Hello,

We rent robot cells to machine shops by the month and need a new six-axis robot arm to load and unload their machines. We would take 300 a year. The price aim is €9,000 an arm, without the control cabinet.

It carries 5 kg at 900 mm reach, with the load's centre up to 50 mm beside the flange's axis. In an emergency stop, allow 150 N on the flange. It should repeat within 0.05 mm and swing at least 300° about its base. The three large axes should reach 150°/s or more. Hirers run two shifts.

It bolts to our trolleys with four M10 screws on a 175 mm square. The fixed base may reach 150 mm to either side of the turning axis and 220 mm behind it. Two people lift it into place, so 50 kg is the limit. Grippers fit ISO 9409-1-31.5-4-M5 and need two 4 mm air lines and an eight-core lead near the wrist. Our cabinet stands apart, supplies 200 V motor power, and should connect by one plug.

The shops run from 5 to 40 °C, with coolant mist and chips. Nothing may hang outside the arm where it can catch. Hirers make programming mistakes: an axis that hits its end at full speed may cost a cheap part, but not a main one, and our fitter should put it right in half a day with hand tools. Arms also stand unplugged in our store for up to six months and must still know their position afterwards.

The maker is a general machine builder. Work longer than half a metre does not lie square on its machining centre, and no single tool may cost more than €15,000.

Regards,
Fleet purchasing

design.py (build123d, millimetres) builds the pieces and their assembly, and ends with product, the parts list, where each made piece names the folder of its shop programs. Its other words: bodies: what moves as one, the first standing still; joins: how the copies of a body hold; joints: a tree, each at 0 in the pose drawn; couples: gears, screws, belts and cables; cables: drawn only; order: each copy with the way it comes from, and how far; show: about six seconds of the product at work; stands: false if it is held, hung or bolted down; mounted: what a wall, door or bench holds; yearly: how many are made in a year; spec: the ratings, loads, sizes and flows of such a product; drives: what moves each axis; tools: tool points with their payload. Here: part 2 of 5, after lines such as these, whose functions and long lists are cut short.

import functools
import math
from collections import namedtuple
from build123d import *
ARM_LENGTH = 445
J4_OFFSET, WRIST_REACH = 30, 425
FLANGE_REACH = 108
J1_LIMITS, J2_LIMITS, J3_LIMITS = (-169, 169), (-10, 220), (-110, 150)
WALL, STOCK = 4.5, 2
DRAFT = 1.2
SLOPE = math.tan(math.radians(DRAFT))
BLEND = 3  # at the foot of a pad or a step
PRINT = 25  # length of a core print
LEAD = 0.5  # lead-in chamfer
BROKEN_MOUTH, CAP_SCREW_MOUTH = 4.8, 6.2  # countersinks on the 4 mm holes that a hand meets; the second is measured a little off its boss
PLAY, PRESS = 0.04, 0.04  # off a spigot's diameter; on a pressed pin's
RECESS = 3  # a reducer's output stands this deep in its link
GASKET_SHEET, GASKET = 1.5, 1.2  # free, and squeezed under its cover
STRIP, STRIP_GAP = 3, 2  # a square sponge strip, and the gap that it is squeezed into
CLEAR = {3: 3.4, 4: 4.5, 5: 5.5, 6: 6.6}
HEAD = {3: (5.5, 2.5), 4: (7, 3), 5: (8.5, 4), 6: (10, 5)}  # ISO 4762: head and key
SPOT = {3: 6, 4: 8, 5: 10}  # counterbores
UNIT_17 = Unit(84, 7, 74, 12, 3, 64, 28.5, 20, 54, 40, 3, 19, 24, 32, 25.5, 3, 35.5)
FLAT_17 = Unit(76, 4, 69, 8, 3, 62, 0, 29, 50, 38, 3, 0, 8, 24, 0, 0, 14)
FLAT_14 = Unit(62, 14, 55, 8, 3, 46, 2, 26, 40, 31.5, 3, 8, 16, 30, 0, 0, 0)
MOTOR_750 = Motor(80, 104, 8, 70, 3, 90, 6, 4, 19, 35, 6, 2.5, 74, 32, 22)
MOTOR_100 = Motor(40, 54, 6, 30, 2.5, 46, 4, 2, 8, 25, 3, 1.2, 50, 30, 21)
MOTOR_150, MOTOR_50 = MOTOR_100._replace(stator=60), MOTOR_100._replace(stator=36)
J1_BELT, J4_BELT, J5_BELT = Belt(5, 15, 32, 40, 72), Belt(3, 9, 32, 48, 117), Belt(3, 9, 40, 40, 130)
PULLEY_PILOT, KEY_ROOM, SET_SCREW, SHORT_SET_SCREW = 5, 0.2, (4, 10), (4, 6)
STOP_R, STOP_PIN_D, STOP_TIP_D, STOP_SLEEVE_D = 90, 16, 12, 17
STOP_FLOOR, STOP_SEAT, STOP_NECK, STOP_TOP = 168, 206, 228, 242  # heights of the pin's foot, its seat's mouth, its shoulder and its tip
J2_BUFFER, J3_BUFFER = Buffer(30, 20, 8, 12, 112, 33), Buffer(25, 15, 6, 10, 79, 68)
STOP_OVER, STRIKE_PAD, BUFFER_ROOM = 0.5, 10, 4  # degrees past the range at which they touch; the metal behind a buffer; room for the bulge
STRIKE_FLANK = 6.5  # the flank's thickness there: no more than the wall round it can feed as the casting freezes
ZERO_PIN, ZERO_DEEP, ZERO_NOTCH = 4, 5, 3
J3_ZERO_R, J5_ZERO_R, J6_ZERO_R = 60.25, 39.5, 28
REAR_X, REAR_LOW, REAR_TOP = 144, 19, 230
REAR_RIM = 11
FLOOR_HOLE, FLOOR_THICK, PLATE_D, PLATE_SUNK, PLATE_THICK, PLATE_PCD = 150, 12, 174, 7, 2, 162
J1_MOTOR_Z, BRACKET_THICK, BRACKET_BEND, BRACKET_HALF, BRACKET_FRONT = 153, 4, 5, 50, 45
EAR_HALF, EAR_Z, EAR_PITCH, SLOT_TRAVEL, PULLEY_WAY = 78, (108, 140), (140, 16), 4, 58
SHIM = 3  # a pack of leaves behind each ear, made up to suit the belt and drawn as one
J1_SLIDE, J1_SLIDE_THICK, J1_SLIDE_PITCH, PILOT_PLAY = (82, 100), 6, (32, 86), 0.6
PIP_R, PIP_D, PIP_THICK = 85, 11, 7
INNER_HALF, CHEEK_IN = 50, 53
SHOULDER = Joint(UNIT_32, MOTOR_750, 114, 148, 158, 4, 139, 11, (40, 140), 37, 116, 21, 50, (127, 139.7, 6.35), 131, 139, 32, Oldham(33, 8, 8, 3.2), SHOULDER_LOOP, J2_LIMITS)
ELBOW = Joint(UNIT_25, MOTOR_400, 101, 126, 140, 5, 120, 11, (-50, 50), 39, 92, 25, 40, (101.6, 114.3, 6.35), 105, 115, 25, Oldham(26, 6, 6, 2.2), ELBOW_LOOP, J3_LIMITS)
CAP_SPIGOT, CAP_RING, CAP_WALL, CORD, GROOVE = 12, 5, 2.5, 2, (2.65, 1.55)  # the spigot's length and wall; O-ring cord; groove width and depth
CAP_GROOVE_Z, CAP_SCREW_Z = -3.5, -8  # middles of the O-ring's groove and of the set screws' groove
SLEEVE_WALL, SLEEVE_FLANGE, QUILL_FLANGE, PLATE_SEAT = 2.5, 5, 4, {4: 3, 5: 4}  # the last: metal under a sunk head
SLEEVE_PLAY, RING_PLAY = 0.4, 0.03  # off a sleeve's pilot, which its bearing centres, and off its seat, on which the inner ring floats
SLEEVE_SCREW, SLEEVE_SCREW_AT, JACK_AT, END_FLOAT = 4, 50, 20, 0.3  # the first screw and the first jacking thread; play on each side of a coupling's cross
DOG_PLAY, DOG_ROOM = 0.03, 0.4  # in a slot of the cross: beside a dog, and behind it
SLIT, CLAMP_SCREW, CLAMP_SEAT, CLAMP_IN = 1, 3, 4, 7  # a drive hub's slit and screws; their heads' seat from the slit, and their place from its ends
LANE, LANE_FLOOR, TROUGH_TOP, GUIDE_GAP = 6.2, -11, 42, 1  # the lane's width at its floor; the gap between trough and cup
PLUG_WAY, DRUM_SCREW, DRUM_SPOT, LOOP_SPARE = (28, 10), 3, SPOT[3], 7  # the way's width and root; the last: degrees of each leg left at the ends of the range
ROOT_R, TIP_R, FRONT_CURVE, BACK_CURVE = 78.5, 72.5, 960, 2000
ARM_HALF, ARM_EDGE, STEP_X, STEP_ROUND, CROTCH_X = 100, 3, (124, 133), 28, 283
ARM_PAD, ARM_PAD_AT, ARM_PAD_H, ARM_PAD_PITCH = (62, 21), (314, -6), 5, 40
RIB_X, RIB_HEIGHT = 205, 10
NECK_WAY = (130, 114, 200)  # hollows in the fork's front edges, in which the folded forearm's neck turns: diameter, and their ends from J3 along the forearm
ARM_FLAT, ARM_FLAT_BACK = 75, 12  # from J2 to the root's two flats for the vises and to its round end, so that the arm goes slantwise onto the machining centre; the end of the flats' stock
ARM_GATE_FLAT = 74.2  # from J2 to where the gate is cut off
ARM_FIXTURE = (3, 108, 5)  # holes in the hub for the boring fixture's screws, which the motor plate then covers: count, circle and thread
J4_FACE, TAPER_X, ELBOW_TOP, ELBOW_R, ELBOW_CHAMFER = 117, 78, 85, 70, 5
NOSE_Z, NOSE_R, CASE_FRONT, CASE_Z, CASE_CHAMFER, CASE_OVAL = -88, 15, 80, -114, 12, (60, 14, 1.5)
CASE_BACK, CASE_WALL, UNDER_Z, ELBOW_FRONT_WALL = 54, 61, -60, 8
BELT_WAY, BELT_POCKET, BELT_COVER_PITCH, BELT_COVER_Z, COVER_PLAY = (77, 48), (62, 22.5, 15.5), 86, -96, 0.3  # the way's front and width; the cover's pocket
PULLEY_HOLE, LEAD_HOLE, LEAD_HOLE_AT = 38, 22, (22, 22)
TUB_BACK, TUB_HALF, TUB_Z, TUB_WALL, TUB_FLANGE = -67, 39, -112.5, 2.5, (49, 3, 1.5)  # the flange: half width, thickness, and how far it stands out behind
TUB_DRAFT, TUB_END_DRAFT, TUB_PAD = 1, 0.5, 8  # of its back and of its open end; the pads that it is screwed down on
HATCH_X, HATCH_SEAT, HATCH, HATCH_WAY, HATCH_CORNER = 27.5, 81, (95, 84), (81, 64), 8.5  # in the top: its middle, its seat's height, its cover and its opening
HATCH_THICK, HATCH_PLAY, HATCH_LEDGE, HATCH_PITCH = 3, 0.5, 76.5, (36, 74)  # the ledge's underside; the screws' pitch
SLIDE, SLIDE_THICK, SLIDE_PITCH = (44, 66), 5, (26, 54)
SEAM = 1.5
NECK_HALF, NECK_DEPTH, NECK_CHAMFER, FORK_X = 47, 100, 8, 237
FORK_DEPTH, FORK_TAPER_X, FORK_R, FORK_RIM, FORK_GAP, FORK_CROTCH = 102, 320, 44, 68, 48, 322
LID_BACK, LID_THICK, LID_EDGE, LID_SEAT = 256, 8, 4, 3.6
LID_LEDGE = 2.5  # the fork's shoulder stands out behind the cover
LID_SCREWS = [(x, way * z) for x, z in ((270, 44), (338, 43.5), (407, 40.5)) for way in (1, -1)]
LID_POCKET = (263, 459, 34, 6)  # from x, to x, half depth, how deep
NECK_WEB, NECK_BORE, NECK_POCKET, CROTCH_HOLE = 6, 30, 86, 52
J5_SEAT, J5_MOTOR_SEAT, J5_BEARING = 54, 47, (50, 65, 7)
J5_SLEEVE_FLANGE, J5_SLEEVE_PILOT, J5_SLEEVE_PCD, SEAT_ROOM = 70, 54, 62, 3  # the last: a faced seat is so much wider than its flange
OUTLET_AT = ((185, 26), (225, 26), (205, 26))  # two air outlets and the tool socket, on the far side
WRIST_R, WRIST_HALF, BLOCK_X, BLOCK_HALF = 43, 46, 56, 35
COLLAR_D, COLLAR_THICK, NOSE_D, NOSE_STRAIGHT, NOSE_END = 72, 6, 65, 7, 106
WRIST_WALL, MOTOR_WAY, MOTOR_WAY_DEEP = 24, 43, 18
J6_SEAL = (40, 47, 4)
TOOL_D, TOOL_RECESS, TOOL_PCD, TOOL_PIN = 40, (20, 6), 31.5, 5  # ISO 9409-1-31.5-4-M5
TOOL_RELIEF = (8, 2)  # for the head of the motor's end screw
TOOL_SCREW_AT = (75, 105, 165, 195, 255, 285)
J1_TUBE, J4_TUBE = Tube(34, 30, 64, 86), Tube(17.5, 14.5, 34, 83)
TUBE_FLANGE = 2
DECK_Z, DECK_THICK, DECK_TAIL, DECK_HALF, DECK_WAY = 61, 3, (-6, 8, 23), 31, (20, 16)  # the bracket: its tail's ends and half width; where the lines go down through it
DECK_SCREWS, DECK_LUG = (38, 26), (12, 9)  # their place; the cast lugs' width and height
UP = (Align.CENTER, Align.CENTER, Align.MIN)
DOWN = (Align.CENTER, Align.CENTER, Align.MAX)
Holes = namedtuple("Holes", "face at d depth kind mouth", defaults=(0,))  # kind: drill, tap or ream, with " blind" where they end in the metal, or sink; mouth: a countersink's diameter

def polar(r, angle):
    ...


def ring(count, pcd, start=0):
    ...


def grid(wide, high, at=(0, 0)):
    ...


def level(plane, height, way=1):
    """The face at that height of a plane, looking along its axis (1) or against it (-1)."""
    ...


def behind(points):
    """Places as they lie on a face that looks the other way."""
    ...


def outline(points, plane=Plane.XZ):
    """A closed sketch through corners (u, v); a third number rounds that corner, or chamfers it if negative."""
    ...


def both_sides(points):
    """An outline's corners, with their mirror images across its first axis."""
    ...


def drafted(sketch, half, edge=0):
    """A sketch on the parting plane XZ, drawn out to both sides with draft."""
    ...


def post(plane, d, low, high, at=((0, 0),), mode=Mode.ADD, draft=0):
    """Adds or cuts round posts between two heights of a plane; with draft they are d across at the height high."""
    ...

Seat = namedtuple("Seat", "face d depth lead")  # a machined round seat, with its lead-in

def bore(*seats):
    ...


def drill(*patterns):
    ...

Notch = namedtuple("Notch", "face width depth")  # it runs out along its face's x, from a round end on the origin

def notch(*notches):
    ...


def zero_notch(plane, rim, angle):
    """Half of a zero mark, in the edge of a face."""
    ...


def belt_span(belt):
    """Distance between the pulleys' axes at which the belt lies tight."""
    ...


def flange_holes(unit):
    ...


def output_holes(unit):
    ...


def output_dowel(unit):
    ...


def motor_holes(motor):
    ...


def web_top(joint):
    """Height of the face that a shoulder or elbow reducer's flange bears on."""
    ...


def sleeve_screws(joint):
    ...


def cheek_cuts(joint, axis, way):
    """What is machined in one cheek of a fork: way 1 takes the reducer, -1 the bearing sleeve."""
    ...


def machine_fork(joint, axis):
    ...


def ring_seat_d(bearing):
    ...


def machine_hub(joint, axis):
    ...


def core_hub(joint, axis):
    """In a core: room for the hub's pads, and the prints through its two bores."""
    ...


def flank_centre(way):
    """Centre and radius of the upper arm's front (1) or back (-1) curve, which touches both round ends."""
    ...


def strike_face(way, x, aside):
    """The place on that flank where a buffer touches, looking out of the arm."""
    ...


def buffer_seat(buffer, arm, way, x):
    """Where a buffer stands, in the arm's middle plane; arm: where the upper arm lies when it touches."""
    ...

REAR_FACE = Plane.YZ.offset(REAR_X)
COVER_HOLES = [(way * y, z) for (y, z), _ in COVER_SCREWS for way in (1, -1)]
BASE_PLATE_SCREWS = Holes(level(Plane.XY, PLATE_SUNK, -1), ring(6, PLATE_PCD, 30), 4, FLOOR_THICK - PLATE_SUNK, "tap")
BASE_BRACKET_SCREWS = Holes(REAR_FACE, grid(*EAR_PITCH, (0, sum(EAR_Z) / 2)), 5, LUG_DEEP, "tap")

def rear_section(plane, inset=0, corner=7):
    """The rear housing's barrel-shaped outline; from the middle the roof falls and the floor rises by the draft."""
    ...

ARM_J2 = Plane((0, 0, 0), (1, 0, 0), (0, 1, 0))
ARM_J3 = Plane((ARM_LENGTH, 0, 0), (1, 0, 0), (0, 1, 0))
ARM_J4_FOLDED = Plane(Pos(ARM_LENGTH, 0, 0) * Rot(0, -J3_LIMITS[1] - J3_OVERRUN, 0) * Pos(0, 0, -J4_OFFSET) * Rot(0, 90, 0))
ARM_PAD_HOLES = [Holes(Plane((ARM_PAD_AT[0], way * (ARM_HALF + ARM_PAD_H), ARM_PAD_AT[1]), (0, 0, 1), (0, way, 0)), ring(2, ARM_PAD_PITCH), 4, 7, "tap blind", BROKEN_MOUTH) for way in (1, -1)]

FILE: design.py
ARM_FIXTURE_HOLES = Holes(level(ARM_J2, INNER_HALF), ring(*ARM_FIXTURE[:2]), CLEAR[ARM_FIXTURE[2]], INNER_HALF - SHOULDER.wall, "drill")
ARM_STRIKES = [(buffer, strike_face(way, x, buffer.aside), [(side * buffer.aside, 0) for side in sides])  # where the buffers touch the flanks
               for way in (1, -1) for buffer, x, sides in ((J2_BUFFER, J2_BUFFER.reach, (1, -1)), (J3_BUFFER, ARM_LENGTH - J3_BUFFER.reach, (1,)))]
ARM_ZERO_HOLE = Holes(level(ARM_J2, -INNER_HALF, -1), [(PIP_R, 0)], ZERO_PIN, ZERO_DEEP, "drill blind", BROKEN_MOUTH)
ARM_J3_ZERO_HOLE = Holes(level(ARM_J3, web_top(ELBOW)), [(0, -J3_ZERO_R)], ZERO_PIN, web_top(ELBOW) - CHEEK_IN, "drill")


def arm_outline(inset):
    """Two round ends, joined by a hollow curve in front and a flatter one behind."""
    ends = ((Vector(0, 0), ROOT_R - inset), (Vector(ARM_LENGTH, 0), TIP_R - inset))
    touch, end, stock = [], ARM_FLAT - inset, Vector(-ARM_FLAT_BACK, ROOT_R - inset)
    x, z = polar(end, math.degrees(math.atan2(stock.Y, stock.X) + math.acos(end / stock.length)))
    for way in (1, -1):
        centre, curve = flank_centre(way)
        a, b = (c + (centre - c).normalized() * r for c, r in ends)
        touch.append((a, centre - Vector(0, way * (curve + inset)), b))
    with BuildSketch(Plane.XZ) as side:
        with BuildLine():
            for way, points in zip((1, -1), touch):
                ThreePointArc(*points)
                Polyline(points[0], (stock.X, way * stock.Y), (x, way * z))
            ThreePointArc((x, z), (-end, 0), (x, -z))
            ThreePointArc(touch[0][2], (ARM_LENGTH + TIP_R - inset, 0), touch[1][2])
        make_face()
    return side.sketch


def arm_body(inset, edge):
    plan = [(-100, INNER_HALF - inset), (STEP_X[0] + inset, INNER_HALF - inset, STEP_ROUND + inset), (STEP_X[1] + inset, ARM_HALF - inset, 13 - inset), (ARM_LENGTH + 100, ARM_HALF - inset)]
    with BuildPart() as body:
        add(drafted(arm_outline(inset), ARM_HALF + 5))
        extrude(outline(both_sides(plan), Plane.XY), 100, both=True, mode=Mode.INTERSECT)
        flanks = [f for f in body.faces() if f.geom_type == GeomType.CONE or abs(f.normal_at().Z) > 0.8]
        fillet([e for f in flanks for e in f.edges() if min(abs(v.Y) for v in e.vertices()) > 1], edge)
    return body.part


def arm_gap(wall):
    """The gap between the arm's cheeks and the way for the forearm's neck, grown by a wall."""
    with BuildPart() as gap:
        extrude(outline(both_sides([(CROTCH_X - wall, CHEEK_IN + wall, 4 + wall), (ARM_LENGTH + TIP_R + PRINT, CHEEK_IN + wall)]), Plane.XY), TIP_R + PRINT, both=True)
        post(ARM_J4_FOLDED, NECK_WAY[0] + 2 * wall, NECK_WAY[1] - wall, NECK_WAY[2] + wall)
        within_flats(TIP_R + PRINT)
    return gap.part


def within_flats(size):
    Box(3 * ARM_LENGTH, 3 * ARM_HALF, 2 * size, mode=Mode.INTERSECT)


@functools.cache
def arm_skin():
    with BuildPart() as skin:
        add(arm_body(0, ARM_EDGE))
        with BuildPart() as pads:
            with BuildSketch(Plane.XZ.offset(ARM_HALF - 1)):
                with Locations(ARM_PAD_AT):
                    SlotOverall(ARM_PAD[0] + 1, ARM_PAD[1] + 1, rotation=90)
            extrude(amount=ARM_PAD_H + 1, taper=5)
            fillet(pads.faces().sort_by(Axis.Y)[0].edges(), 1.2)
            mirror(about=Plane.XZ)
        fillet([e for face in skin.faces().filter_by(Plane.XZ) for foot in face.inner_wires() for e in foot.edges()], BLEND)
        for way in (1, -1):
            post(level(ARM_J3, 0, way), ELBOW.mouth + 8, ARM_HALF - 1, ARM_HALF + ARM_PAD_H, draft=3)
    return skin.part


@functools.cache
def arm_core():
    with BuildPart() as core:
        add(arm_body(WALL, ARM_EDGE))
        within_flats(ARM_FLAT - WALL + 0.5)
        add(arm_gap(WALL), mode=Mode.SUBTRACT)
        with BuildPart(mode=Mode.SUBTRACT):  # a rib all round the waist
            with Locations((RIB_X, 0, 0)):
                Box(4, 2 * ARM_HALF, 2 * TIP_R)
            with BuildSketch(Plane.YZ.offset(RIB_X)):
                with Locations((0, ARM_PAD_AT[1])):
                    RectangleRounded(2 * (ARM_HALF - WALL - RIB_HEIGHT), 86, 12)
            extrude(amount=3, both=True, mode=Mode.SUBTRACT)
        core_hub(SHOULDER, ARM_J2)
        post(ARM_ZERO_HOLE.face, 11, 0, -10, ARM_ZERO_HOLE.at, Mode.SUBTRACT, 10)
        for buffer, face, at in ARM_STRIKES:
            post(face, buffer.d + 6, 0, -STRIKE_FLANK, at, Mode.SUBTRACT, 20)
        for way, holes in zip((1, -1), ARM_PAD_HOLES):
            side = level(ARM_J3, 0, way)
            post(side, 2 * TIP_R - 4, 0, web_top(ELBOW) + STOCK, mode=Mode.SUBTRACT)
            post(side, 2 * TIP_R - 4, ELBOW.face - CAP_SPIGOT - 1, ELBOW.face, mode=Mode.SUBTRACT)
            post(side, ELBOW.mouth - 2 * STOCK - 2, ELBOW.face - CAP_SPIGOT - 2, ELBOW.face + PRINT, draft=DRAFT)
            post(side, cheek_cuts(ELBOW, ARM_J3, way).pilot.d - 2 * STOCK, 0, web_top(ELBOW) + STOCK + 1)
            post(holes.face, 11, 0, -14, holes.at, Mode.SUBTRACT, 10)
        add(arm_gap(0))
    return core.part


def make_upper_arm():
    with BuildPart() as arm:
        add(arm_skin())
        add(arm_core(), mode=Mode.SUBTRACT)
        within_flats(ARM_FLAT)
        split(bisect_by=Plane.YZ.offset(-ARM_GATE_FLAT))
        machine_hub(SHOULDER, ARM_J2)
        machine_fork(ELBOW, ARM_J3)
        drill(*ARM_PAD_HOLES, ARM_FIXTURE_HOLES, ARM_ZERO_HOLE, ARM_J3_ZERO_HOLE)
    return arm.part


# ======== Elbow housing ========

ELBOW_J3 = Plane((0, 0, 0), (1, 0, 0), (0, -1, 0))
ELBOW_J4 = Plane((J4_FACE, 0, J4_OFFSET), (0, 0, -1), (1, 0, 0))
J4_MOTOR_Z = J4_OFFSET - belt_span(J4_BELT)
CASE_FACE = Plane((CASE_BACK, 0, J4_MOTOR_Z), (0, 0, 1), (-1, 0, 0))
ELBOW_PILOT = Seat(ELBOW_J4, UNIT_17.body, ELBOW_FRONT_WALL + 1.5, LEAD)
ELBOW_FLANGE_SCREWS = Holes(ELBOW_J4, flange_holes(UNIT_17), UNIT_17.screw, ELBOW_PILOT.depth, "tap")
ELBOW_SLIDE_SCREWS = Holes(CASE_FACE, grid(*SLIDE_PITCH), 4, 8.5, "tap")
ELBOW_TUB_SCREWS = Holes(level(Plane.XY, UNDER_Z, -1), grid(84, 88, (-4, 0)), 4, 8.5, "tap blind")
ELBOW_COVER_SCREWS = Holes(CASE_FACE, [(BELT_COVER_Z - J4_MOTOR_Z, way * BELT_COVER_PITCH / 2) for way in (1, -1)], CLEAR[4], CASE_WALL - CASE_BACK, "drill")
ELBOW_LEAD_HOLE = Seat(Plane((*LEAD_HOLE_AT, UNDER_Z), (1, 0, 0), (0, 0, -1)), LEAD_HOLE, WALL + 1.5, 1)
ELBOW_BUFFERS = [Holes(buffer_seat(J3_BUFFER, (Pos(ARM_LENGTH, 0, 0) * Rot(0, -limit - way * STOP_OVER, 0) * Rot(180, 0, 0)).inverse(), way, ARM_LENGTH - J3_BUFFER.reach),
                       [(J3_BUFFER.aside, 0)], J3_BUFFER.stud, 22, "tap") for way, limit in zip((-1, 1), J3_LIMITS)]
ELBOW_LUG = (CHEEK_IN - 1, J3_BUFFER.aside + J3_BUFFER.d / 2 + 0.5)  # from and to, on the far side
ELBOW_J3_ZERO_HOLE = Holes(level(ELBOW_J3, INNER_HALF), [(J3_ZERO_R, 0)], ZERO_PIN, ZERO_DEEP, "drill blind")  # the forearm stands square to the arm
ELBOW_J4_ZERO = zero_notch(ELBOW_J4, NECK_HALF, -90)
HATCH_FACE = Plane((HATCH_X, 0, HATCH_SEAT))
ELBOW_HATCH_SCREWS = Holes(HATCH_FACE, [(k * HATCH_PITCH[0], way * HATCH_PITCH[1] / 2) for k in (-1, 0, 1) for way in (1, -1)], 3, 5.5, "tap blind")
ELBOW_DECK_SCREWS = Holes(Plane.XY.offset(DECK_Z), [(DECK_SCREWS[0], way * DECK_SCREWS[1]) for way in (1, -1)], 4, DECK_LUG[1], "tap")


def hatch_shape(size, grow=0, plane=HATCH_FACE):
    with BuildSketch(plane) as shape:
        RectangleRounded(size[0] + 2 * grow, size[1] + 2 * grow, HATCH_CORNER + grow)
    return shape.sketch


def elbow_lug(grow=0):
    """The wedge that carries J3's two buffers, on the elbow's middle plane."""
    back, front = (Axis(seat.face.origin, seat.face.y_dir * way) for seat, way in zip(ELBOW_BUFFERS, (1, -1)))
    apex, top, end = back.intersect(front), back.position + back.direction * (J3_BUFFER.d / 2 + 2), J4_FACE - 0.5
    low = front.position + front.direction * (end - front.position.X) / front.direction.X
    with BuildSketch(Plane.XZ) as wedge:
        Polygon(*[(p.X, p.Z) for p in (apex, low, Vector(end, 0, top.Z), top)], align=None)
        if grow:
            offset(amount=grow)
    return wedge.sketch


def elbow_body(points, inset):
    plan = [(-100, INNER_HALF - inset), (TAPER_X, INNER_HALF - inset), (J4_FACE + 13, NECK_HALF - 1 - inset)]
    low = CASE_Z + inset * 0.4
    front = [(INNER_HALF + 5 - inset, 100), (INNER_HALF + 5 - inset, low + CASE_CHAMFER + 5), (INNER_HALF - CASE_CHAMFER - 5 - inset, low - 5)]
    crown = [(200, J4_OFFSET + NECK_DEPTH / 2 - 8), (TAPER_X, ELBOW_TOP + 2), (-ELBOW_R - 1, ELBOW_TOP + 2, ELBOW_R + 1), (-ELBOW_R - 1, -200), (200, -200)]
    with BuildPart() as body:
        add(drafted(outline(points), INNER_HALF + 2))
        with BuildPart(mode=Mode.INTERSECT):  # the chamfer along the top and down the back
            with BuildSketch(Plane.XZ):
                add(outline(crown, Plane.XY))
                offset(amount=INNER_HALF - ELBOW_CHAMFER - 2 - inset * 1.4, kind=Kind.INTERSECTION)
            extrude(amount=INNER_HALF + 3, taper=45)
            mirror(about=Plane.XZ)
        extrude(outline(both_sides(plan), Plane.XY), 150, both=True, mode=Mode.INTERSECT)
        extrude(outline([*front, *[(-y, z) for y, z in reversed(front)]], Plane.YZ), 150, both=True, mode=Mode.INTERSECT)
    return body.part


@functools.cache
def elbow_skin():
    front, top, under = J4_FACE + STOCK + 1, J4_OFFSET + NECK_DEPTH / 2 + 1, UNDER_Z - STOCK - 1
    with BuildPart() as skin:
        add(elbow_body([(front, top), (TAPER_X, ELBOW_TOP + 1), (-ELBOW_R, ELBOW_TOP + 1, ELBOW_R), (-ELBOW_R, under, 8), (CASE_BACK - STOCK - 1, under),
                        (CASE_BACK - STOCK - 1, CASE_Z - 1), (CASE_WALL + STOCK + 1, CASE_Z - 1), (CASE_WALL + STOCK + 1, NOSE_Z - STOCK - 1), (CASE_FRONT - 1, NOSE_Z - STOCK - 1),
                        (CASE_FRONT + 1, NOSE_Z - 1), (front, NOSE_Z - 1, NOSE_R + 3)], 0))
        extrude(Pos(0, 5 - INNER_HALF, 0) * elbow_lug(STOCK + 0.5), ELBOW_LUG[1] - INNER_HALF + 5, dir=(0, -1, 0), taper=DRAFT)
    return skin.part


@functools.cache
def elbow_core():
    front, top, floor = J4_FACE - ELBOW_FRONT_WALL, ELBOW_TOP - WALL, UNDER_Z + WALL
    with BuildPart() as core:
        add(elbow_body([(front, top - 4, 4), (TAPER_X, top), (WALL + 1 - ELBOW_R, top, ELBOW_R - WALL), (WALL + 1 - ELBOW_R, floor, 5), (CASE_WALL - 1, floor, 3),
                        (CASE_WALL - 1, NOSE_Z + WALL), (front, NOSE_Z + WALL, NOSE_R - 5)], WALL + 0.5))
        extrude(Pos(0, STRIKE_PAD - INNER_HALF, 0) * elbow_lug(2 * WALL), STRIKE_PAD, dir=(0, -1, 0), mode=Mode.SUBTRACT)
        post(ELBOW_J3_ZERO_HOLE.face, 11, 0, -10, ELBOW_J3_ZERO_HOLE.at, Mode.SUBTRACT, 10)
        post(ELBOW_TUB_SCREWS.face, 11, 0, -14, ELBOW_TUB_SCREWS.at, Mode.SUBTRACT, 5)
        extrude(hatch_shape(HATCH, 2 * STOCK) - hatch_shape(HATCH_WAY, -STOCK), HATCH_SEAT - HATCH_LEDGE, dir=(0, 0, -1), mode=Mode.SUBTRACT)
        for face, at, wide, high, low in ((HATCH_FACE, ELBOW_HATCH_SCREWS.at, 9, 0, -11), (ELBOW_DECK_SCREWS.face, ELBOW_DECK_SCREWS.at, DECK_LUG[0], STOCK, -DECK_LUG[1])):
            with BuildSketch(face.offset(low)):  # lugs that stand out from the side walls
                with Locations(*[(x, y + math.copysign(INNER_HALF / 2, y)) for x, y in at]):
                    SlotCenterToCenter(INNER_HALF, wide, rotation=90)
            extrude(amount=high - low, mode=Mode.SUBTRACT)
        core_hub(ELBOW, ELBOW_J3)
        post(ELBOW_J4, UNIT_17.body - 2 * STOCK, -ELBOW_FRONT_WALL - 3, PRINT)
        post(CASE_FACE, PULLEY_HOLE, CASE_BACK - CASE_WALL - STOCK - 1, STOCK + 1)
        with Locations((CASE_WALL - 1, 0, NOSE_Z + WALL + 1)):  # the J4 belt comes down through here
            Box(BELT_WAY[0] - CASE_WALL + 1, BELT_WAY[1], WALL + STOCK + 2, align=(Align.MIN, Align.CENTER, Align.MAX))
    return core.part


def make_elbow_housing():
    with BuildPart() as elbow:
        add(elbow_skin())
        add(elbow_core(), mode=Mode.SUBTRACT)
        with Locations(ELBOW_J4):
            Box(400, 200, 10, align=UP, mode=Mode.SUBTRACT)
        with Locations((CASE_BACK, 0, UNDER_Z)):
            Box(200, 200, 100, align=(Align.MAX, Align.CENTER, Align.MAX), mode=Mode.SUBTRACT)
        with Locations((CASE_WALL, 0, NOSE_Z)):
            Box(CASE_FRONT + 1 - CASE_WALL, 200, 100, align=(Align.MIN, Align.CENTER, Align.MAX), mode=Mode.SUBTRACT)
        extrude(Pos(0, -ELBOW_LUG[0], 0) * (elbow_lug(10) - elbow_lug()), ELBOW_LUG[1], dir=(0, -1, 0), mode=Mode.SUBTRACT)
        extrude(hatch_shape(HATCH, HATCH_PLAY), ELBOW_TOP - HATCH_SEAT + STOCK, mode=Mode.SUBTRACT)
        extrude(hatch_shape(HATCH_WAY), HATCH_SEAT - DECK_Z, dir=(0, 0, -1), mode=Mode.SUBTRACT)
        machine_hub(ELBOW, ELBOW_J3)
        bore(ELBOW_PILOT, ELBOW_LEAD_HOLE)
        drill(ELBOW_FLANGE_SCREWS, ELBOW_SLIDE_SCREWS, ELBOW_TUB_SCREWS, ELBOW_COVER_SCREWS, *ELBOW_BUFFERS, ELBOW_J3_ZERO_HOLE, ELBOW_HATCH_SCREWS, ELBOW_DECK_SCREWS)
        notch(ELBOW_J4_ZERO)
    return elbow.part


# ======== Forearm ========

J4_OUT = J4_FACE + UNIT_17.out_z
NECK_X = J4_FACE + SEAM
J5_MOTOR_X = WRIST_REACH - belt_span(J5_BELT)
FORE_J4 = Plane((0, 0, 0), (0, 0, -1), (1, 0, 0))
FORE_SIDE = Plane((0, 0, 0), (1, 0, 0), (0, -1, 0))
FORE_J5 = Plane((WRIST_REACH, 0, 0), (1, 0, 0), (0, -1, 0))
FORE_POCKET = Seat(level(FORE_J4, NECK_X, -1), NECK_POCKET, J4_OUT - RECESS - NECK_X, LEAD)
FORE_RECESS = Seat(level(FORE_J4, J4_OUT - RECESS, -1), UNIT_17.out_d, RECESS, LEAD)
FORE_TUBE_SEAT = Seat(level(FORE_J4, J4_OUT, -1), J4_TUBE.flange_d, TUBE_FLANGE, 0)
FORE_BORE = Seat(FORE_TUBE_SEAT.face, NECK_BORE, NECK_WEB + STOCK, 0)
FORE_SCREWS = Holes(FORE_BORE.face, behind(output_holes(UNIT_17)), CLEAR[UNIT_17.screw], NECK_WEB, "drill")
FORE_DOWEL = Holes(FORE_BORE.face, behind(output_dowel(UNIT_17)), UNIT_17.dowel, NECK_WEB, "ream")
NECK_SPOT = UNIT_17.out_pcd + 7
J5_FLANGES, J5_SLEEVE_HOLES = (FLAT_17.od, J5_SLEEVE_FLANGE), flange_holes(FLAT_17._replace(pcd=J5_SLEEVE_PCD))  # the belt side, then the cable side
FORE_PILOTS = [Seat(level(FORE_J5, way * J5_SEAT, way), d, J5_SEAT - FORK_GAP, LEAD) for way, d in ((1, FLAT_17.body), (-1, J5_SLEEVE_PILOT))]
FORE_FLANGE_SCREWS = [Holes(seat.face, at, FLAT_17.screw, seat.depth, "tap") for seat, at in zip(FORE_PILOTS, (flange_holes(FLAT_17), J5_SLEEVE_HOLES[::2]))]
FORE_LID_SCREWS = [Holes(level(FORE_SIDE, way * FORK_RIM, way), LID_SCREWS, 4, 8, "tap blind") for way in (1, -1)]
SLIDE_FACE = Plane((J5_MOTOR_X, -J5_MOTOR_SEAT, 0), (1, 0, 0), (0, -1, 0))
FORE_SLIDE_SCREWS = Holes(SLIDE_FACE, grid(*SLIDE_PITCH), 4, 7, "tap")
FORE_OUTLETS = Holes(FORE_SIDE.offset(NECK_HALF), OUTLET_AT, 10, WALL, "tap")
FORE_J4_ZERO = zero_notch(FORE_POCKET.face, NECK_HALF, 90)
FORE_J5_ZERO_HOLE = Holes(level(FORE_J5, -FORK_GAP - WALL, -1), [(-J5_ZERO_R, 0)], ZERO_PIN, WALL, "drill")


def fork_outline(plane, back, grow=0, corner=0):
    """The fork's side: parallel behind, then narrowing to a round end on J5."""
    half, r, run = FORK_DEPTH / 2 + grow, FORK_R + grow, WRIST_REACH - FORK_TAPER_X
    dx, dz = polar(r, 180 - math.degrees(math.atan2(half, run) + math.acos(r / math.hypot(half, run))))
    with BuildSketch(plane) as side:
        with BuildLine():
            Polyline((WRIST_REACH + dx, dz), (FORK_TAPER_X, half), (back, half), (back, -half), (FORK_TAPER_X, -half), (WRIST_REACH + dx, -dz))
            ThreePointArc((WRIST_REACH + dx, -dz), (WRIST_REACH + r, 0), (WRIST_REACH + dx, dz))
        make_face()
        fillet([v for v in side.vertices() if abs(v.X - FORK_TAPER_X) < 1], 300)
        if corner:
            fillet(side.vertices().group_by(Axis.X)[0], corner)
    return side.sketch


def neck_section(x, inset):
    half, deep, corner = NECK_HALF - inset, NECK_DEPTH / 2 - inset, NECK_CHAMFER - inset / 3
    side = [(half - corner, deep), (half, deep - corner), (half, corner - deep), (half - corner, -deep)]
    return outline([(0, deep + half * SLOPE), *side, (0, -deep - half * SLOPE), *[(-y, z) for y, z in reversed(side)]], Plane.YZ.offset(x))


def fork_body(inset, half):
    step, ledge = FORK_RIM - NECK_HALF - 2, LID_BACK - LID_LEDGE + inset * 1.4
    with BuildPart() as body:
        add(drafted(fork_outline(Plane.XZ, FORK_X + inset, FORK_RIM * SLOPE - inset), half))
        extrude(outline(both_sides([(ledge - step - 10, NECK_HALF - 8), (ledge + 10, FORK_RIM + 10), (500, FORK_RIM + 10)]), Plane.XY), 100, both=True, mode=Mode.INTERSECT)
    return body.part


def fork_gap(wall):
    with BuildPart() as gap:
        extrude(outline(both_sides([(FORK_CROTCH - wall, FORK_GAP + wall, 4 + wall), (WRIST_REACH + FORK_R + PRINT, FORK_GAP + wall)]), Plane.XY), FORK_DEPTH / 2 + PRINT, both=True)
    return gap.part


@functools.cache
def forearm_skin():
    with BuildPart() as skin:
        extrude(neck_section(NECK_X - STOCK - 2, 0), FORK_X - NECK_X + STOCK + 6, dir=(1, 0, 0))
        extrude(outline(both_sides([(NECK_X - STOCK - 60 * SLOPE, 0), (NECK_X - STOCK, 60), (500, 60)]), Plane.XY), 100, both=True, mode=Mode.INTERSECT)
        add(fork_body(0, FORK_RIM + STOCK))
        step = skin.edges().filter_by_position(Axis.X, FORK_X, FORK_X + STOCK)
        fillet([e for e in step if NECK_HALF - NECK_CHAMFER < abs(e.center().Y) < NECK_HALF + 1], BLEND)
    return skin.part

@functools.cache
def forearm_core():
    web = J4_OUT + NECK_WEB + STOCK
    with BuildPart() as core:
        add(fork_body(WALL, FORK_RIM - 6))
        for way in (1, -1):  # the pockets under the covers
            extrude(fork_outline(level(FORE_SIDE, 0, way), LID_POCKET[0] - 1, -5, 5), FORK_RIM + PRINT, dir=(0, -way, 0))
        extrude(neck_section(web, WALL), FORK_X + 10 - web, dir=(1, 0, 0))
        add(fork_gap(WALL), mode=Mode.SUBTRACT)
        with BuildPart(mode=Mode.SUBTRACT):  # the shelf for the J5 motor
            with Locations(SLIDE_FACE * Pos(-8, 0, STOCK)):
                Box(76, FORK_DEPTH, FORE_SLIDE_SCREWS.depth + STOCK, align=DOWN)
            with BuildSketch(SLIDE_FACE):
                RectangleRounded(MOTOR_100.square + 8, MOTOR_100.square + 4, 5)
            extrude(amount=20, both=True, mode=Mode.SUBTRACT)
        for way, flange, pilot in zip((1, -1), J5_FLANGES, FORE_PILOTS):
            post(level(FORE_SIDE, 0, way), 11, FORK_GAP - 2, FORK_RIM + STOCK + 1, LID_SCREWS, Mode.SUBTRACT)
            post(level(FORE_J5, 0, way), flange + (8 if way > 0 else 1), FORK_GAP, J5_SEAT + STOCK, mode=Mode.SUBTRACT, draft=5)
            post(level(FORE_J5, 0, way), pilot.d - 2 * STOCK, 0, FORK_RIM)
        add(fork_gap(0))
        post(FORE_J4, CROTCH_HOLE, FORK_CROTCH - 10, FORK_CROTCH + 1)
        post(FORE_J4, NECK_BORE - 2 * STOCK, NECK_X, web + 1)
        post(FORE_J4, NECK_POCKET - 2 * STOCK, NECK_X - PRINT, J4_OUT - RECESS - STOCK)
    return core.part


def slide_seat():
    with BuildSketch(SLIDE_FACE) as seat:
        RectangleRounded(SLIDE[0] + SLOT_TRAVEL + 1, SLIDE[1] + 2, 5.5)
    return seat.sketch


def make_forearm():
    with BuildPart() as forearm:
        add(forearm_skin())
        add(forearm_core(), mode=Mode.SUBTRACT)
        with Locations(FORE_POCKET.face, *[level(FORE_SIDE, way * FORK_RIM, way) for way in (1, -1)]):
            Box(1000, 200, 10, align=UP, mode=Mode.SUBTRACT)
        for seat, flange in zip(FORE_PILOTS, J5_FLANGES):
            post(seat.face, flange + SEAT_ROOM, 0, FORK_RIM - J5_SEAT, mode=Mode.SUBTRACT)
        extrude(slide_seat(), FORK_RIM - J5_MOTOR_SEAT, mode=Mode.SUBTRACT)
        post(FORE_J4, NECK_SPOT, J4_OUT + NECK_WEB, J4_OUT + NECK_WEB + STOCK + 1, mode=Mode.SUBTRACT)
        bore(FORE_POCKET, FORE_RECESS, FORE_TUBE_SEAT, FORE_BORE, *FORE_PILOTS)
        drill(FORE_SCREWS, FORE_DOWEL, *FORE_FLANGE_SCREWS, *FORE_LID_SCREWS, FORE_SLIDE_SCREWS, FORE_OUTLETS, FORE_J5_ZERO_HOLE)
        notch(FORE_J4_ZERO)
    return forearm.part


# ======== Wrist body ========

WRIST_J5 = Plane((0, 0, 0), (1, 0, 0), (0, -1, 0))
WRIST_J6 = Plane((BLOCK_X, 0, 0), (0, 1, 0), (1, 0, 0))
J5_OUT = J5_SEAT + FLAT_17.flange - FLAT_17.out_z
WRIST_POCKET = Seat(level(WRIST_J5, WRIST_HALF), FLAT_17.body + 2, WRIST_HALF - J5_OUT - RECESS, LEAD)
WRIST_RECESS = Seat(level(WRIST_J5, J5_OUT + RECESS), FLAT_17.out_d, RECESS, LEAD)
WRIST_SCREWS = Holes(level(WRIST_J5, J5_OUT), behind(output_holes(FLAT_17)), CLEAR[FLAT_17.screw], J5_OUT - WRIST_WALL, "drill")
WRIST_DOWEL = Holes(WRIST_SCREWS.face, behind(output_dowel(FLAT_17)), FLAT_17.dowel, J5_OUT - WRIST_WALL, "ream")
WRIST_BEARING = Seat(level(WRIST_J5, -WRIST_HALF, -1), ring_seat_d(J5_BEARING), J5_BEARING[2], LEAD)
WRIST_SHOULDER = Seat(level(WRIST_BEARING.face, -J5_BEARING[2]), J5_BEARING[1] - 4, 3, 0)
WRIST_SPOT = Seat(level(WRIST_J5, WRIST_WALL - STOCK, -1), FLAT_17.out_pcd + 8, STOCK, 0)
WRIST_NOSE_SCREWS = Holes(WRIST_J6, flange_holes(FLAT_14), FLAT_14.screw, 8, "tap blind")
WRIST_NOSE_DOWELS = Holes(WRIST_J6, ring(2, 63), 3, 5, "ream blind")  # for a round pin and a diamond pin
WRIST_ZERO_HOLE = Holes(WRIST_BEARING.face, FORE_J5_ZERO_HOLE.at, ZERO_PIN, ZERO_DEEP, "drill blind")


@functools.cache
def wrist_skin():
    grow = WRIST_HALF * SLOPE
    with BuildSketch(Plane.XZ) as side:
        Circle(WRIST_R + grow)
        Rectangle(BLOCK_X + STOCK + grow, 2 * (BLOCK_HALF + grow), align=(Align.MIN, Align.CENTER))
    return drafted(side.sketch, WRIST_HALF + STOCK)


@functools.cache
def wrist_core():
    near = WRIST_HALF - J5_BEARING[2] - WRIST_SHOULDER.depth
    with BuildPart() as core:
        with BuildSketch(WRIST_J5.offset(-near)):
            Circle(WRIST_R - WALL)
            Rectangle(BLOCK_X - MOTOR_WAY_DEEP + 4, 2 * (BLOCK_HALF - WALL), align=(Align.MIN, Align.CENTER))
        extrude(amount=near + WRIST_WALL - STOCK)
        fillet(core.edges().filter_by(Plane.XZ), 2)
        with BuildSketch(WRIST_J6.offset(-MOTOR_WAY_DEEP)):
            RectangleRounded(MOTOR_WAY - 2 * STOCK, MOTOR_WAY - 2 * STOCK, 5)
        extrude(amount=MOTOR_WAY_DEEP + PRINT)
        for way, d, floor in ((-1, WRIST_SHOULDER.d, near - 1), (1, WRIST_POCKET.d, J5_OUT + RECESS + STOCK)):
            post(level(WRIST_J5, 0, way), d - 2 * STOCK - 1, floor, WRIST_HALF + STOCK, draft=DRAFT)
            post(level(WRIST_J5, 0, way), MOTOR_WAY, WRIST_HALF + STOCK, WRIST_HALF + PRINT, draft=5)
        post(WRIST_J5, 18, 0, WRIST_HALF)
    return core.part


def motor_way():
    with BuildSketch(WRIST_J6) as way:
        RectangleRounded(MOTOR_WAY, MOTOR_WAY, 5.5)
    return way.sketch


def make_wrist_body():
    with BuildPart() as wrist:
        add(wrist_skin())
        add(wrist_core(), mode=Mode.SUBTRACT)
        with Locations(WRIST_J6, WRIST_POCKET.face, WRIST_BEARING.face):
            Box(200, 200, 10, align=UP, mode=Mode.SUBTRACT)
        extrude(motor_way(), -MOTOR_WAY_DEEP, mode=Mode.SUBTRACT)
        bore(WRIST_POCKET, WRIST_RECESS, WRIST_BEARING, WRIST_SHOULDER, WRIST_SPOT)
        drill(WRIST_SCREWS, WRIST_DOWEL, WRIST_NOSE_SCREWS, WRIST_NOSE_DOWELS, WRIST_ZERO_HOLE)
    return wrist.part


# ======== Turned pieces: each profile runs round (radius, z) ========

CAP_FIT = 0.1  # off the spigot's diameter


def cap_profile(joint):
    spigot, inner, top = (joint.mouth - CAP_FIT) / 2, joint.disc_d / 2 - 3, joint.cap_h - CAP_WALL
    return [(0, joint.cap_h), (joint.disc_d / 2, joint.cap_h, 3), (joint.disc_d / 2, joint.rim, 1), (joint.cap_d / 2, joint.rim, 2), (joint.cap_d / 2, 0, -0.3), (spigot, 0),
            (spigot, -CAP_SPIGOT, -1), (spigot - CAP_RING, -CAP_SPIGOT, -0.5), (spigot - CAP_RING, 0), (inner, 1), (inner, top, 1), (0, top)]


CAP_GROOVES = ((CAP_GROOVE_Z, GROOVE[0]), (CAP_SCREW_Z, SHORT_SET_SCREW[0]))


def groove_floor(joint):
    return joint.mouth - CAP_FIT - 2 * GROOVE[1]


def cap(joint):
    with BuildPart() as lid:
        revolve(outline(cap_profile(joint)), Axis.Z)
        with BuildSketch(Plane.XZ):
            for z, width in CAP_GROOVES:
                with Locations((groove_floor(joint) / 2, z)):
                    Rectangle(2 * GROOVE[1], width, align=(Align.MIN, Align.CENTER))
        revolve(axis=Axis.Z, mode=Mode.SUBTRACT)
    return lid.part


def make_shoulder_cap():
    return cap(SHOULDER)


def make_elbow_cap():
    return cap(ELBOW)


def plate_profile(joint):
    """A motor plate: the motor's face is z = 0, and its spigot centres in the link's wall."""
    motor, thick, hole = joint.motor, joint.wall - joint.plate_z, joint.quill_d / 2 + 2.5
    spigot = (joint.spigot - PLAY) / 2
    return [(motor.pilot / 2, 0, -LEAD), (joint.plate_d / 2, 0, -LEAD), (joint.plate_d / 2, thick, -LEAD), (spigot, thick), (spigot, thick + 5, -1), (hole, thick + 5, -LEAD),
            (hole, motor.pilot_h + 0.5, -LEAD), (motor.pilot / 2, motor.pilot_h + 0.5)]


def drum_screws(joint, start=0):
    """In the middle of the lane, one of them over the motor's sockets."""
    return ring(2, joint.loop.drum_d + LANE, start)


def plate_holes(joint):
    unit, thick, face = joint.unit, joint.wall - joint.plate_z, level(Plane.XY, 0, -1)
    at = behind(output_holes(unit))
    return (Holes(face, at, CLEAR[unit.screw], thick, "drill"), Holes(face, at, SPOT[unit.screw], thick - PLATE_SEAT[unit.screw], "sink"),
            Holes(face, motor_holes(joint.motor), joint.motor.screw, thick, "tap"), Holes(face, drum_screws(joint), DRUM_SCREW, 7, "tap blind"))


def motor_plate(joint):
    with BuildPart() as plate:
        revolve(outline(plate_profile(joint)), Axis.Z)
        drill(*plate_holes(joint))
    return plate.part


def make_j2_motor_plate():
    return motor_plate(SHOULDER)


def make_j3_motor_plate():
    return motor_plate(ELBOW)


# A shoulder or elbow motor drives through an Oldham coupling: a keyed hub that is clamped on its shaft, a greased bronze cross, and a quill that is screwed to the reducer's input.
# The steel dogs of hub and quill stand in one plane, right through the cross: without it they would meet each other, and the brake would still hold the arm.


def tenon(joint, face):
    """Cuts an end down to two dogs along the face's x, which stand on that face."""
    half, high, r = joint.oldham.tenon / 2, joint.oldham.thick, joint.quill_d
    flank = [(half, 0), (r, 0), (r, high + 1), (half - LEAD - 1, high + 1), (half, high - LEAD)]
    for way in (1, -1):
        extrude(face * outline([(way * y, z) for y, z in flank], Plane.YZ), r, both=True, mode=Mode.SUBTRACT)


def cross_outline(joint):
    """Four slots, open to the rim; their flanks run on past the dogs' inner edges."""
    size = joint.oldham
    floor = math.sqrt(joint.motor.shaft**2 - size.tenon**2) / 2 - DOG_ROOM - size.corner
    with BuildSketch() as cross:
        Circle(size.d / 2)
        with PolarLocations(floor, 4):
            RectangleRounded(size.d, size.tenon + DOG_PLAY, size.corner, align=(Align.MIN, Align.CENTER), mode=Mode.SUBTRACT)
    return cross.sketch


def coupling_cross(joint):
    with BuildPart() as cross:
        extrude(cross_outline(joint), joint.oldham.thick)
    return cross.part


def make_j2_coupling_disc():
    return coupling_cross(SHOULDER)


def make_j3_coupling_disc():
    return coupling_cross(ELBOW)


def hub_end(joint):
    """The hub's face, flush with the shaft's end; z = 0 is the motor's face."""
    return Plane((0, 0, joint.motor.shaft_l), (0, 1, 0), (0, 0, 1))


def hub_profile(joint):
    hole, low, high = joint.motor.shaft / 2, joint.motor.pilot_h + 2, joint.motor.shaft_l + joint.oldham.thick
    return [(hole, high, -LEAD), (joint.quill_d / 2, high, -LEAD), (joint.quill_d / 2, low, -LEAD), (hole, low, -LEAD)]


def clamp_holes(joint):
    """Two screws cross the slit, which lies opposite the key: their way through one jaw, and their threads in the other."""
    side, r, x = Plane((0, 0, 0), (0, 0, 1), (0, 1, 0)), joint.quill_d / 2, (joint.motor.shaft + HEAD[CLAMP_SCREW][0]) / 2
    at = [(z, -x) for z in (hub_profile(joint)[-1][1] + CLAMP_IN, joint.motor.shaft_l - CLAMP_IN)]
    return Holes(level(side, CLAMP_SEAT), at, CLEAR[CLAMP_SCREW], CLAMP_SEAT, "drill"), Holes(level(side, -SLIT / 2), at, CLAMP_SCREW, math.sqrt(r**2 - joint.motor.shaft**2 / 4), "tap")


def clamp_pockets(joint):
    r = joint.quill_d / 2
    return [Notch(Plane((x, r, z), (-1, 0, 0), (0, 1, 0)), SPOT[CLAMP_SCREW], r - CLAMP_SEAT) for z, x in clamp_holes(joint)[0].at]


def drive_hub(joint):
    with BuildPart() as hub:
        revolve(outline(hub_profile(joint)), Axis.Z)
        tenon(joint, hub_end(joint))
        key(joint.motor, 0, joint.motor.shaft_l + 1, KEY_ROOM, Mode.SUBTRACT)
        Box(joint.quill_d, SLIT, joint.motor.shaft_l + 1, align=(Align.MAX, Align.CENTER, Align.MIN), mode=Mode.SUBTRACT)
        notch(*clamp_pockets(joint))
        drill(*clamp_holes(joint))
    return hub.part


def make_j2_drive_hub():
    return drive_hub(SHOULDER)


def make_j3_drive_hub():
    return drive_hub(ELBOW)


def input_end(joint):
    """Height of the reducer's input end, where the quill's flange bears."""
    return INNER_HALF - RECESS + joint.unit.out_z + joint.unit.in_z


def quill_end(joint):
    """The quill's inner face; z = 0 is its flange's seat."""
    return level(Plane.XY, joint.plate_z + joint.motor.shaft_l + joint.oldham.thick + 2 * END_FLOAT - input_end(joint), -1)


def quill_profile(joint):
    end, pilot, body, hole = quill_end(joint).origin.Z - joint.oldham.thick, (joint.unit.bore - PLAY) / 2, joint.quill_d / 2, joint.motor.shaft / 2
    return [(hole, QUILL_FLANGE), (joint.unit.in_d / 2, QUILL_FLANGE, -LEAD), (joint.unit.in_d / 2, 0, -0.3), (pilot, 0), (pilot, -8), (body, -12), (body, end, -LEAD), (hole, end)]


def quill_holes(joint):
    return Holes(Plane.XY.offset(QUILL_FLANGE), ring(6, joint.unit.in_pcd), CLEAR[joint.unit.in_screw], QUILL_FLANGE, "drill")


def quill(joint):
    with BuildPart() as shaft:
        revolve(outline(quill_profile(joint)), Axis.Z)
        tenon(joint, quill_end(joint))
        drill(quill_holes(joint))
    return shaft.part


def make_j2_quill():
    return quill(SHOULDER)


def make_j3_quill():
    return quill(ELBOW)


STOP_SHOULDER = STOP_NECK - STOP_FLOOR
STOP_PIN_PROFILE = [(0, STOP_TOP - STOP_FLOOR), (STOP_TIP_D / 2, STOP_TOP - STOP_FLOOR, -1), (STOP_TIP_D / 2, STOP_SHOULDER, 1), ((STOP_PIN_D + PRESS) / 2, STOP_SHOULDER, -LEAD),
                    ((STOP_PIN_D + PRESS) / 2, 0, -0.3), (0, 0)]


def make_j1_stop_pin():
    with BuildPart() as pin:
        revolve(outline(STOP_PIN_PROFILE), Axis.Z)
    return pin.part


Sleeve = namedtuple("Sleeve", "flange_d pilot_d pilot_l seat_d length holes jacks screw")
J2_SLEEVE, J3_SLEEVE = (Sleeve(j.mouth - 1, j.sleeve_d, web_top(j) - INNER_HALF - 0.5, j.bearing[0], web_top(j) - INNER_HALF + j.bearing[2],
                               sleeve_screws(j), ring(3, j.sleeve_pcd, JACK_AT), SLEEVE_SCREW) for j in (SHOULDER, ELBOW))
J5_SLEEVE = Sleeve(J5_SLEEVE_FLANGE, J5_SLEEVE_PILOT, J5_SEAT - WRIST_HALF - 0.5, J5_BEARING[0], J5_SEAT - WRIST_HALF + J5_BEARING[2], J5_SLEEVE_HOLES[::2], J5_SLEEVE_HOLES[1::4], FLAT_17.screw)


def sleeve_bore(size):
    return size.seat_d - 2 * SLEEVE_WALL


def sleeve_profile(size):
    """A bearing sleeve: its flange seats on z = 0, and the inner ring floats endwise on the lower end, so that it does not fight the crossed rollers."""
    hole, pilot, seat = sleeve_bore(size) / 2, (size.pilot_d - SLEEVE_PLAY) / 2, (size.seat_d - RING_PLAY) / 2
    return [(hole, SLEEVE_FLANGE, 2), (size.flange_d / 2, SLEEVE_FLANGE, -LEAD), (size.flange_d / 2, 0, -0.3), (pilot, 0), (pilot, -size.pilot_l, -LEAD), (seat, -size.pilot_l),
            (seat, -size.length, -LEAD), (hole, -size.length, 1)]


def sleeve_holes(size):
    """Its screws' holes, and the threads that jack it out; at shoulder and elbow these also hold the loop's cup."""
    face = Plane.XY.offset(SLEEVE_FLANGE)
    return Holes(face, size.holes, CLEAR[size.screw], SLEEVE_FLANGE, "drill"), Holes(face, size.jacks, size.screw, SLEEVE_FLANGE, "tap")


def sleeve(size):
    with BuildPart() as bush:
        revolve(outline(sleeve_profile(size)), Axis.Z)
        drill(*sleeve_holes(size))
    return bush.part


def make_j2_sleeve():
    return sleeve(J2_SLEEVE)


def make_j3_sleeve():
    return sleeve(J3_SLEEVE)


def make_j5_sleeve():
    return sleeve(J5_SLEEVE)


def tube_profile(size):
    """A cable tube: its flange lies on the reducer's output, z = 0."""
    return [(size.bore / 2, TUBE_FLANGE, 1), (size.flange_d / 2 - 0.05, TUBE_FLANGE, -0.3), (size.flange_d / 2 - 0.05, 0), (size.od / 2, 0), (size.od / 2, -size.length, -0.3), (size.bore / 2, -size.length, 0.8)]


def make_j1_cable_tube():
    with BuildPart() as tube:
        revolve(outline(tube_profile(J1_TUBE)), Axis.Z)
    return tube.part


def make_j4_cable_tube():
    with BuildPart() as tube:
        revolve(outline(tube_profile(J4_TUBE)), Axis.Z)
    return tube.part


COLLAR_PROFILE = [(MOTOR_50.pilot / 2, 0, -LEAD), (COLLAR_D / 2, 0, -LEAD), (COLLAR_D / 2, COLLAR_THICK, -LEAD), (MOTOR_50.pilot / 2, COLLAR_THICK, -LEAD)]
COLLAR_FACE = Plane.XY.offset(COLLAR_THICK)
COLLAR_HOLES = (Holes(COLLAR_FACE, flange_holes(FLAT_14), CLEAR[FLAT_14.screw], COLLAR_THICK, "drill"), Holes(COLLAR_FACE, motor_holes(MOTOR_50), MOTOR_50.screw, COLLAR_THICK, "tap"),
                Holes(COLLAR_FACE, WRIST_NOSE_DOWELS.at, 3, COLLAR_THICK, "ream"))


def make_j6_motor_plate():
    with BuildPart() as collar:
        revolve(outline(COLLAR_PROFILE), Axis.Z)
        drill(*COLLAR_HOLES)
    return collar.part


J6_SEAT = BLOCK_X + COLLAR_THICK
NOSE_LENGTH, NOSE_SCREW_SEAT = NOSE_END - J6_SEAT, 28
NOSE_PROFILE = [(J6_SEAL[1] / 2, NOSE_LENGTH, -LEAD), (NOSE_D / 2, NOSE_LENGTH, -0.5), (COLLAR_D / 2, NOSE_STRAIGHT), (COLLAR_D / 2, 0.2, -0.3), (FLAT_14.od / 2, 0.2, -LEAD),
                (FLAT_14.od / 2, FLAT_14.flange), (J6_SEAL[1] / 2, FLAT_14.flange, -LEAD)]
NOSE_HOLES = (Holes(Plane.XY.offset(NOSE_SCREW_SEAT), flange_holes(FLAT_14), CLEAR[FLAT_14.screw], NOSE_SCREW_SEAT - FLAT_14.flange, "drill"),
              Holes(Plane.XY.offset(NOSE_LENGTH), flange_holes(FLAT_14), SPOT[FLAT_14.screw], NOSE_LENGTH - NOSE_SCREW_SEAT, "sink"))
NOSE_ZERO_HOLE = Holes(Plane.XY.offset(NOSE_LENGTH), [(J6_ZERO_R, 0)], ZERO_PIN, ZERO_DEEP, "drill blind")  # a gauge's two pins enter it and the flange's pin hole


def make_j6_housing():
    with BuildPart() as nose:
        revolve(outline(NOSE_PROFILE), Axis.Z)
        drill(*NOSE_HOLES, NOSE_ZERO_HOLE)
    return nose.part


TOOL_LENGTH, TOOL_SCREW_SEAT, TOOL_SPIGOT = FLANGE_REACH - J6_SEAT - FLAT_14.out_z, 11, 2
TOOL_PROFILE = [(0, TOOL_LENGTH - TOOL_RECESS[1]), (TOOL_RECESS[0] / 2, TOOL_LENGTH - TOOL_RECESS[1]), (TOOL_RECESS[0] / 2, TOOL_LENGTH, -LEAD), (TOOL_D / 2, TOOL_LENGTH, -LEAD),
                (TOOL_D / 2, 0, -LEAD), ((FLAT_14.shaft - PLAY) / 2, 0), ((FLAT_14.shaft - PLAY) / 2, -TOOL_SPIGOT, -LEAD), (0, -TOOL_SPIGOT)]
TOOL_FACE = Plane.XY.offset(TOOL_LENGTH)
TOOL_SCREWS = [polar(FLAT_14.out_pcd / 2, a) for a in TOOL_SCREW_AT]
TOOL_HOLES = (Holes(Plane.XY.offset(TOOL_SCREW_SEAT), TOOL_SCREWS, CLEAR[3], TOOL_SCREW_SEAT, "drill"), Holes(TOOL_FACE, TOOL_SCREWS, SPOT[3], TOOL_LENGTH - TOOL_SCREW_SEAT, "sink"),
              Holes(TOOL_FACE, ring(4, TOOL_PCD, 45), 5, 8, "tap blind"), Holes(TOOL_FACE, [(TOOL_PCD / 2, 0)], TOOL_PIN, 6, "ream blind"))
TOOL_RELIEF_HOLE = Holes(level(Plane.XY, -TOOL_SPIGOT, -1), [(0, 0)], *TOOL_RELIEF, "sink")
TOOL_DOWEL = Holes(level(Plane.XY, 0, -1), [(FLAT_14.out_pcd / 2, 0)], FLAT_14.dowel, 5, "ream blind")


def make_tool_flange():
    with BuildPart() as flange:
        revolve(outline(TOOL_PROFILE), Axis.Z)
        drill(*TOOL_HOLES, TOOL_DOWEL, TOOL_RELIEF_HOLE)
    return flange.part


# ======== Covers, plates and brackets ========


def lid_pocket(plane):
    x0, x1, half, _ = LID_POCKET
    return outline(both_sides([(x0, half, 8.5), (x1, half, half - 1)]), plane)


LID_HOLES = (Holes(Plane.XY.offset(LID_SEAT), LID_SCREWS, CLEAR[4], LID_SEAT, "drill"), Holes(Plane.XY.offset(LID_THICK), LID_SCREWS, SPOT[4], LID_THICK - LID_SEAT, "sink"))


def lid_outline():
    return fork_outline(Plane.XY, LID_BACK, corner=LID_EDGE + 1)


def make_wrist_cover():
    with BuildPart() as lid:
        extrude(lid_outline(), LID_THICK, dir=(0, 0, 1))
        fillet(lid.faces().sort_by(Axis.Z)[-1].edges(), LID_EDGE)
        extrude(lid_pocket(Plane.XY), LID_POCKET[3], dir=(0, 0, 1), mode=Mode.SUBTRACT)
        drill(*LID_HOLES)
    return lid.part


def make_wrist_gasket():
    with BuildPart() as gasket:
        with BuildSketch():
            add(lid_outline())
            add(lid_pocket(Plane.XY), mode=Mode.SUBTRACT)
            with Locations(*LID_SCREWS):
                Circle(CLEAR[4] / 2, mode=Mode.SUBTRACT)
        extrude(amount=GASKET_SHEET, dir=(0, 0, 1))
    return gasket.part


def make_rear_gasket():
    with BuildPart() as gasket:
        with BuildSketch():
            add(rear_section(Plane.XY))
            add(rear_section(Plane.XY, REAR_RIM - 2, 4), mode=Mode.SUBTRACT)
            with Locations(*COVER_HOLES):
                Circle(6)
                Circle(CLEAR[4] / 2, mode=Mode.SUBTRACT)
        extrude(amount=GASKET_SHEET, dir=(0, 0, 1))
    return gasket.part


def make_bottom_plate():
    with BuildPart() as plate:
        with BuildSketch():
            Circle(PLATE_D / 2)
            with Locations(*BASE_PLATE_SCREWS.at):
                Circle(CLEAR[4] / 2, mode=Mode.SUBTRACT)
        extrude(amount=PLATE_THICK)
    return plate.part


J1_MOTOR_X, SHELF_Z = belt_span(J1_BELT), J1_MOTOR_Z + J1_SLIDE_THICK
EAR_CORNER, EAR_FACE = 5, REAR_FACE.offset(SHIM)
BEND_X = REAR_X + SHIM - BRACKET_BEND
EAR_JACKS = Holes(EAR_FACE.offset(BRACKET_THICK), [(way * EAR_PITCH[0] / 2, sum(EAR_Z) / 2) for way in (1, -1)], SET_SCREW[0], BRACKET_THICK, "tap")


def bracket_shelf():
    """The J1 motor bracket's level part: slots for the slide's screws, the pulley and the tips of the motor's screws."""
    with BuildSketch() as shelf:
        add(outline(both_sides([(BRACKET_FRONT, BRACKET_HALF, EAR_CORNER), (BEND_X, BRACKET_HALF)]), Plane.XY))
        with Locations((J1_MOTOR_X, 0)):
            for places, width in ((grid(*J1_SLIDE_PITCH), CLEAR[5]), ([(0, 0)], PULLEY_WAY), (motor_holes(MOTOR_750), CLEAR[MOTOR_750.screw] + 1)):
                with Locations(*places):
                    SlotCenterToCenter(SLOT_TRAVEL, width, mode=Mode.SUBTRACT)
    return shelf.sketch


def bracket_leg():
    """Its upright part, as (y, z): two ears that are jacked off the base until the belt is tight, shimmed, and screwed down."""
    side = [(BRACKET_HALF, SHELF_Z - BRACKET_BEND), (BRACKET_HALF, EAR_Z[1], 2), (EAR_HALF, EAR_Z[1], EAR_CORNER), (EAR_HALF, EAR_Z[0], EAR_CORNER)]
    with BuildSketch() as leg:
        add(outline([*side, *[(-p[0], *p[1:]) for p in reversed(side)]], Plane.XY))
        with Locations(*BASE_BRACKET_SCREWS.at):
            Circle(CLEAR[5] / 2, mode=Mode.SUBTRACT)
    return leg.sketch


def sheet_bend(centre, radius, thick, half):
    """The quarter round, about y, between a level leg and an upright one at +x."""
    with BuildSketch(Plane.XZ) as bend:
        with Locations(centre):
            Circle(radius + thick)
            Circle(radius, mode=Mode.SUBTRACT)
            Rectangle(50, 50, align=(Align.MIN, Align.MIN), mode=Mode.INTERSECT)
    extrude(bend.sketch, half, both=True)


def make_j1_motor_bracket():
    with BuildPart() as bracket:
        extrude(Plane.XY.offset(SHELF_Z) * bracket_shelf(), BRACKET_THICK, dir=(0, 0, 1))
        sheet_bend((BEND_X, SHELF_Z - BRACKET_BEND), BRACKET_BEND, BRACKET_THICK, BRACKET_HALF)
        extrude(EAR_FACE * bracket_leg(), BRACKET_THICK, dir=(1, 0, 0))
        drill(EAR_JACKS)
    return bracket.part


def shim_blank():
    """A comb that slides in from the side, over an ear's two screws and its jack screw."""
    with BuildSketch() as blank:
        RectangleRounded(2 * EAR_HALF - EAR_PITCH[0], EAR_Z[1] - EAR_Z[0], 1.5)
        for y, d in ((EAR_PITCH[1] / 2, CLEAR[5]), (0, CLEAR[SET_SCREW[0]]), (-EAR_PITCH[1] / 2, CLEAR[5])):
            with Locations((-5, y)):
                SlotCenterToCenter(10, d, mode=Mode.SUBTRACT)
    return blank.sketch


def make_j1_shim():
    with BuildPart() as shim:
        extrude(shim_blank(), SHIM)
    return shim.part


J1_SLIDE_TAPS = [Holes(Plane.XY.offset(J1_SLIDE_THICK), at, d, J1_SLIDE_THICK, "tap") for at, d in ((motor_holes(MOTOR_750), MOTOR_750.screw), (grid(*J1_SLIDE_PITCH), 5))]


def j1_slide_blank():
    with BuildSketch() as blank:
        RectangleRounded(*J1_SLIDE, 6)
        Circle((MOTOR_750.pilot + PILOT_PLAY) / 2, mode=Mode.SUBTRACT)
    return blank.sketch


def make_j1_motor_slide():
    """It carries the J1 motor under the bracket, and is set and clamped on the bench."""
    with BuildPart() as slide:
        extrude(j1_slide_blank(), J1_SLIDE_THICK)
        drill(*J1_SLIDE_TAPS)
    return slide.part


SLIDE_TAPS = Holes(Plane.XY.offset(SLIDE_THICK), ring(4, MOTOR_100.pcd, 45), MOTOR_100.screw, SLIDE_THICK, "tap")


def slide_blank():
    with BuildSketch() as blank:
        RectangleRounded(*SLIDE, 6)
        Circle((MOTOR_100.pilot + PILOT_PLAY) / 2, mode=Mode.SUBTRACT)
        with Locations(*grid(*SLIDE_PITCH)):
            SlotCenterToCenter(SLOT_TRAVEL, CLEAR[4], mode=Mode.SUBTRACT)
    return blank.sketch


def make_motor_slide():
    with BuildPart() as slide:
        extrude(slide_blank(), SLIDE_THICK)
        drill(SLIDE_TAPS)
    return slide.part


TUB_DEEP = UNDER_Z - STRIP_GAP - TUB_Z
TUB_END = Plane((CASE_BACK - STRIP_GAP, 0, 0), (0, 1, 0), (1, 0, -math.tan(math.radians(TUB_END_DRAFT))))
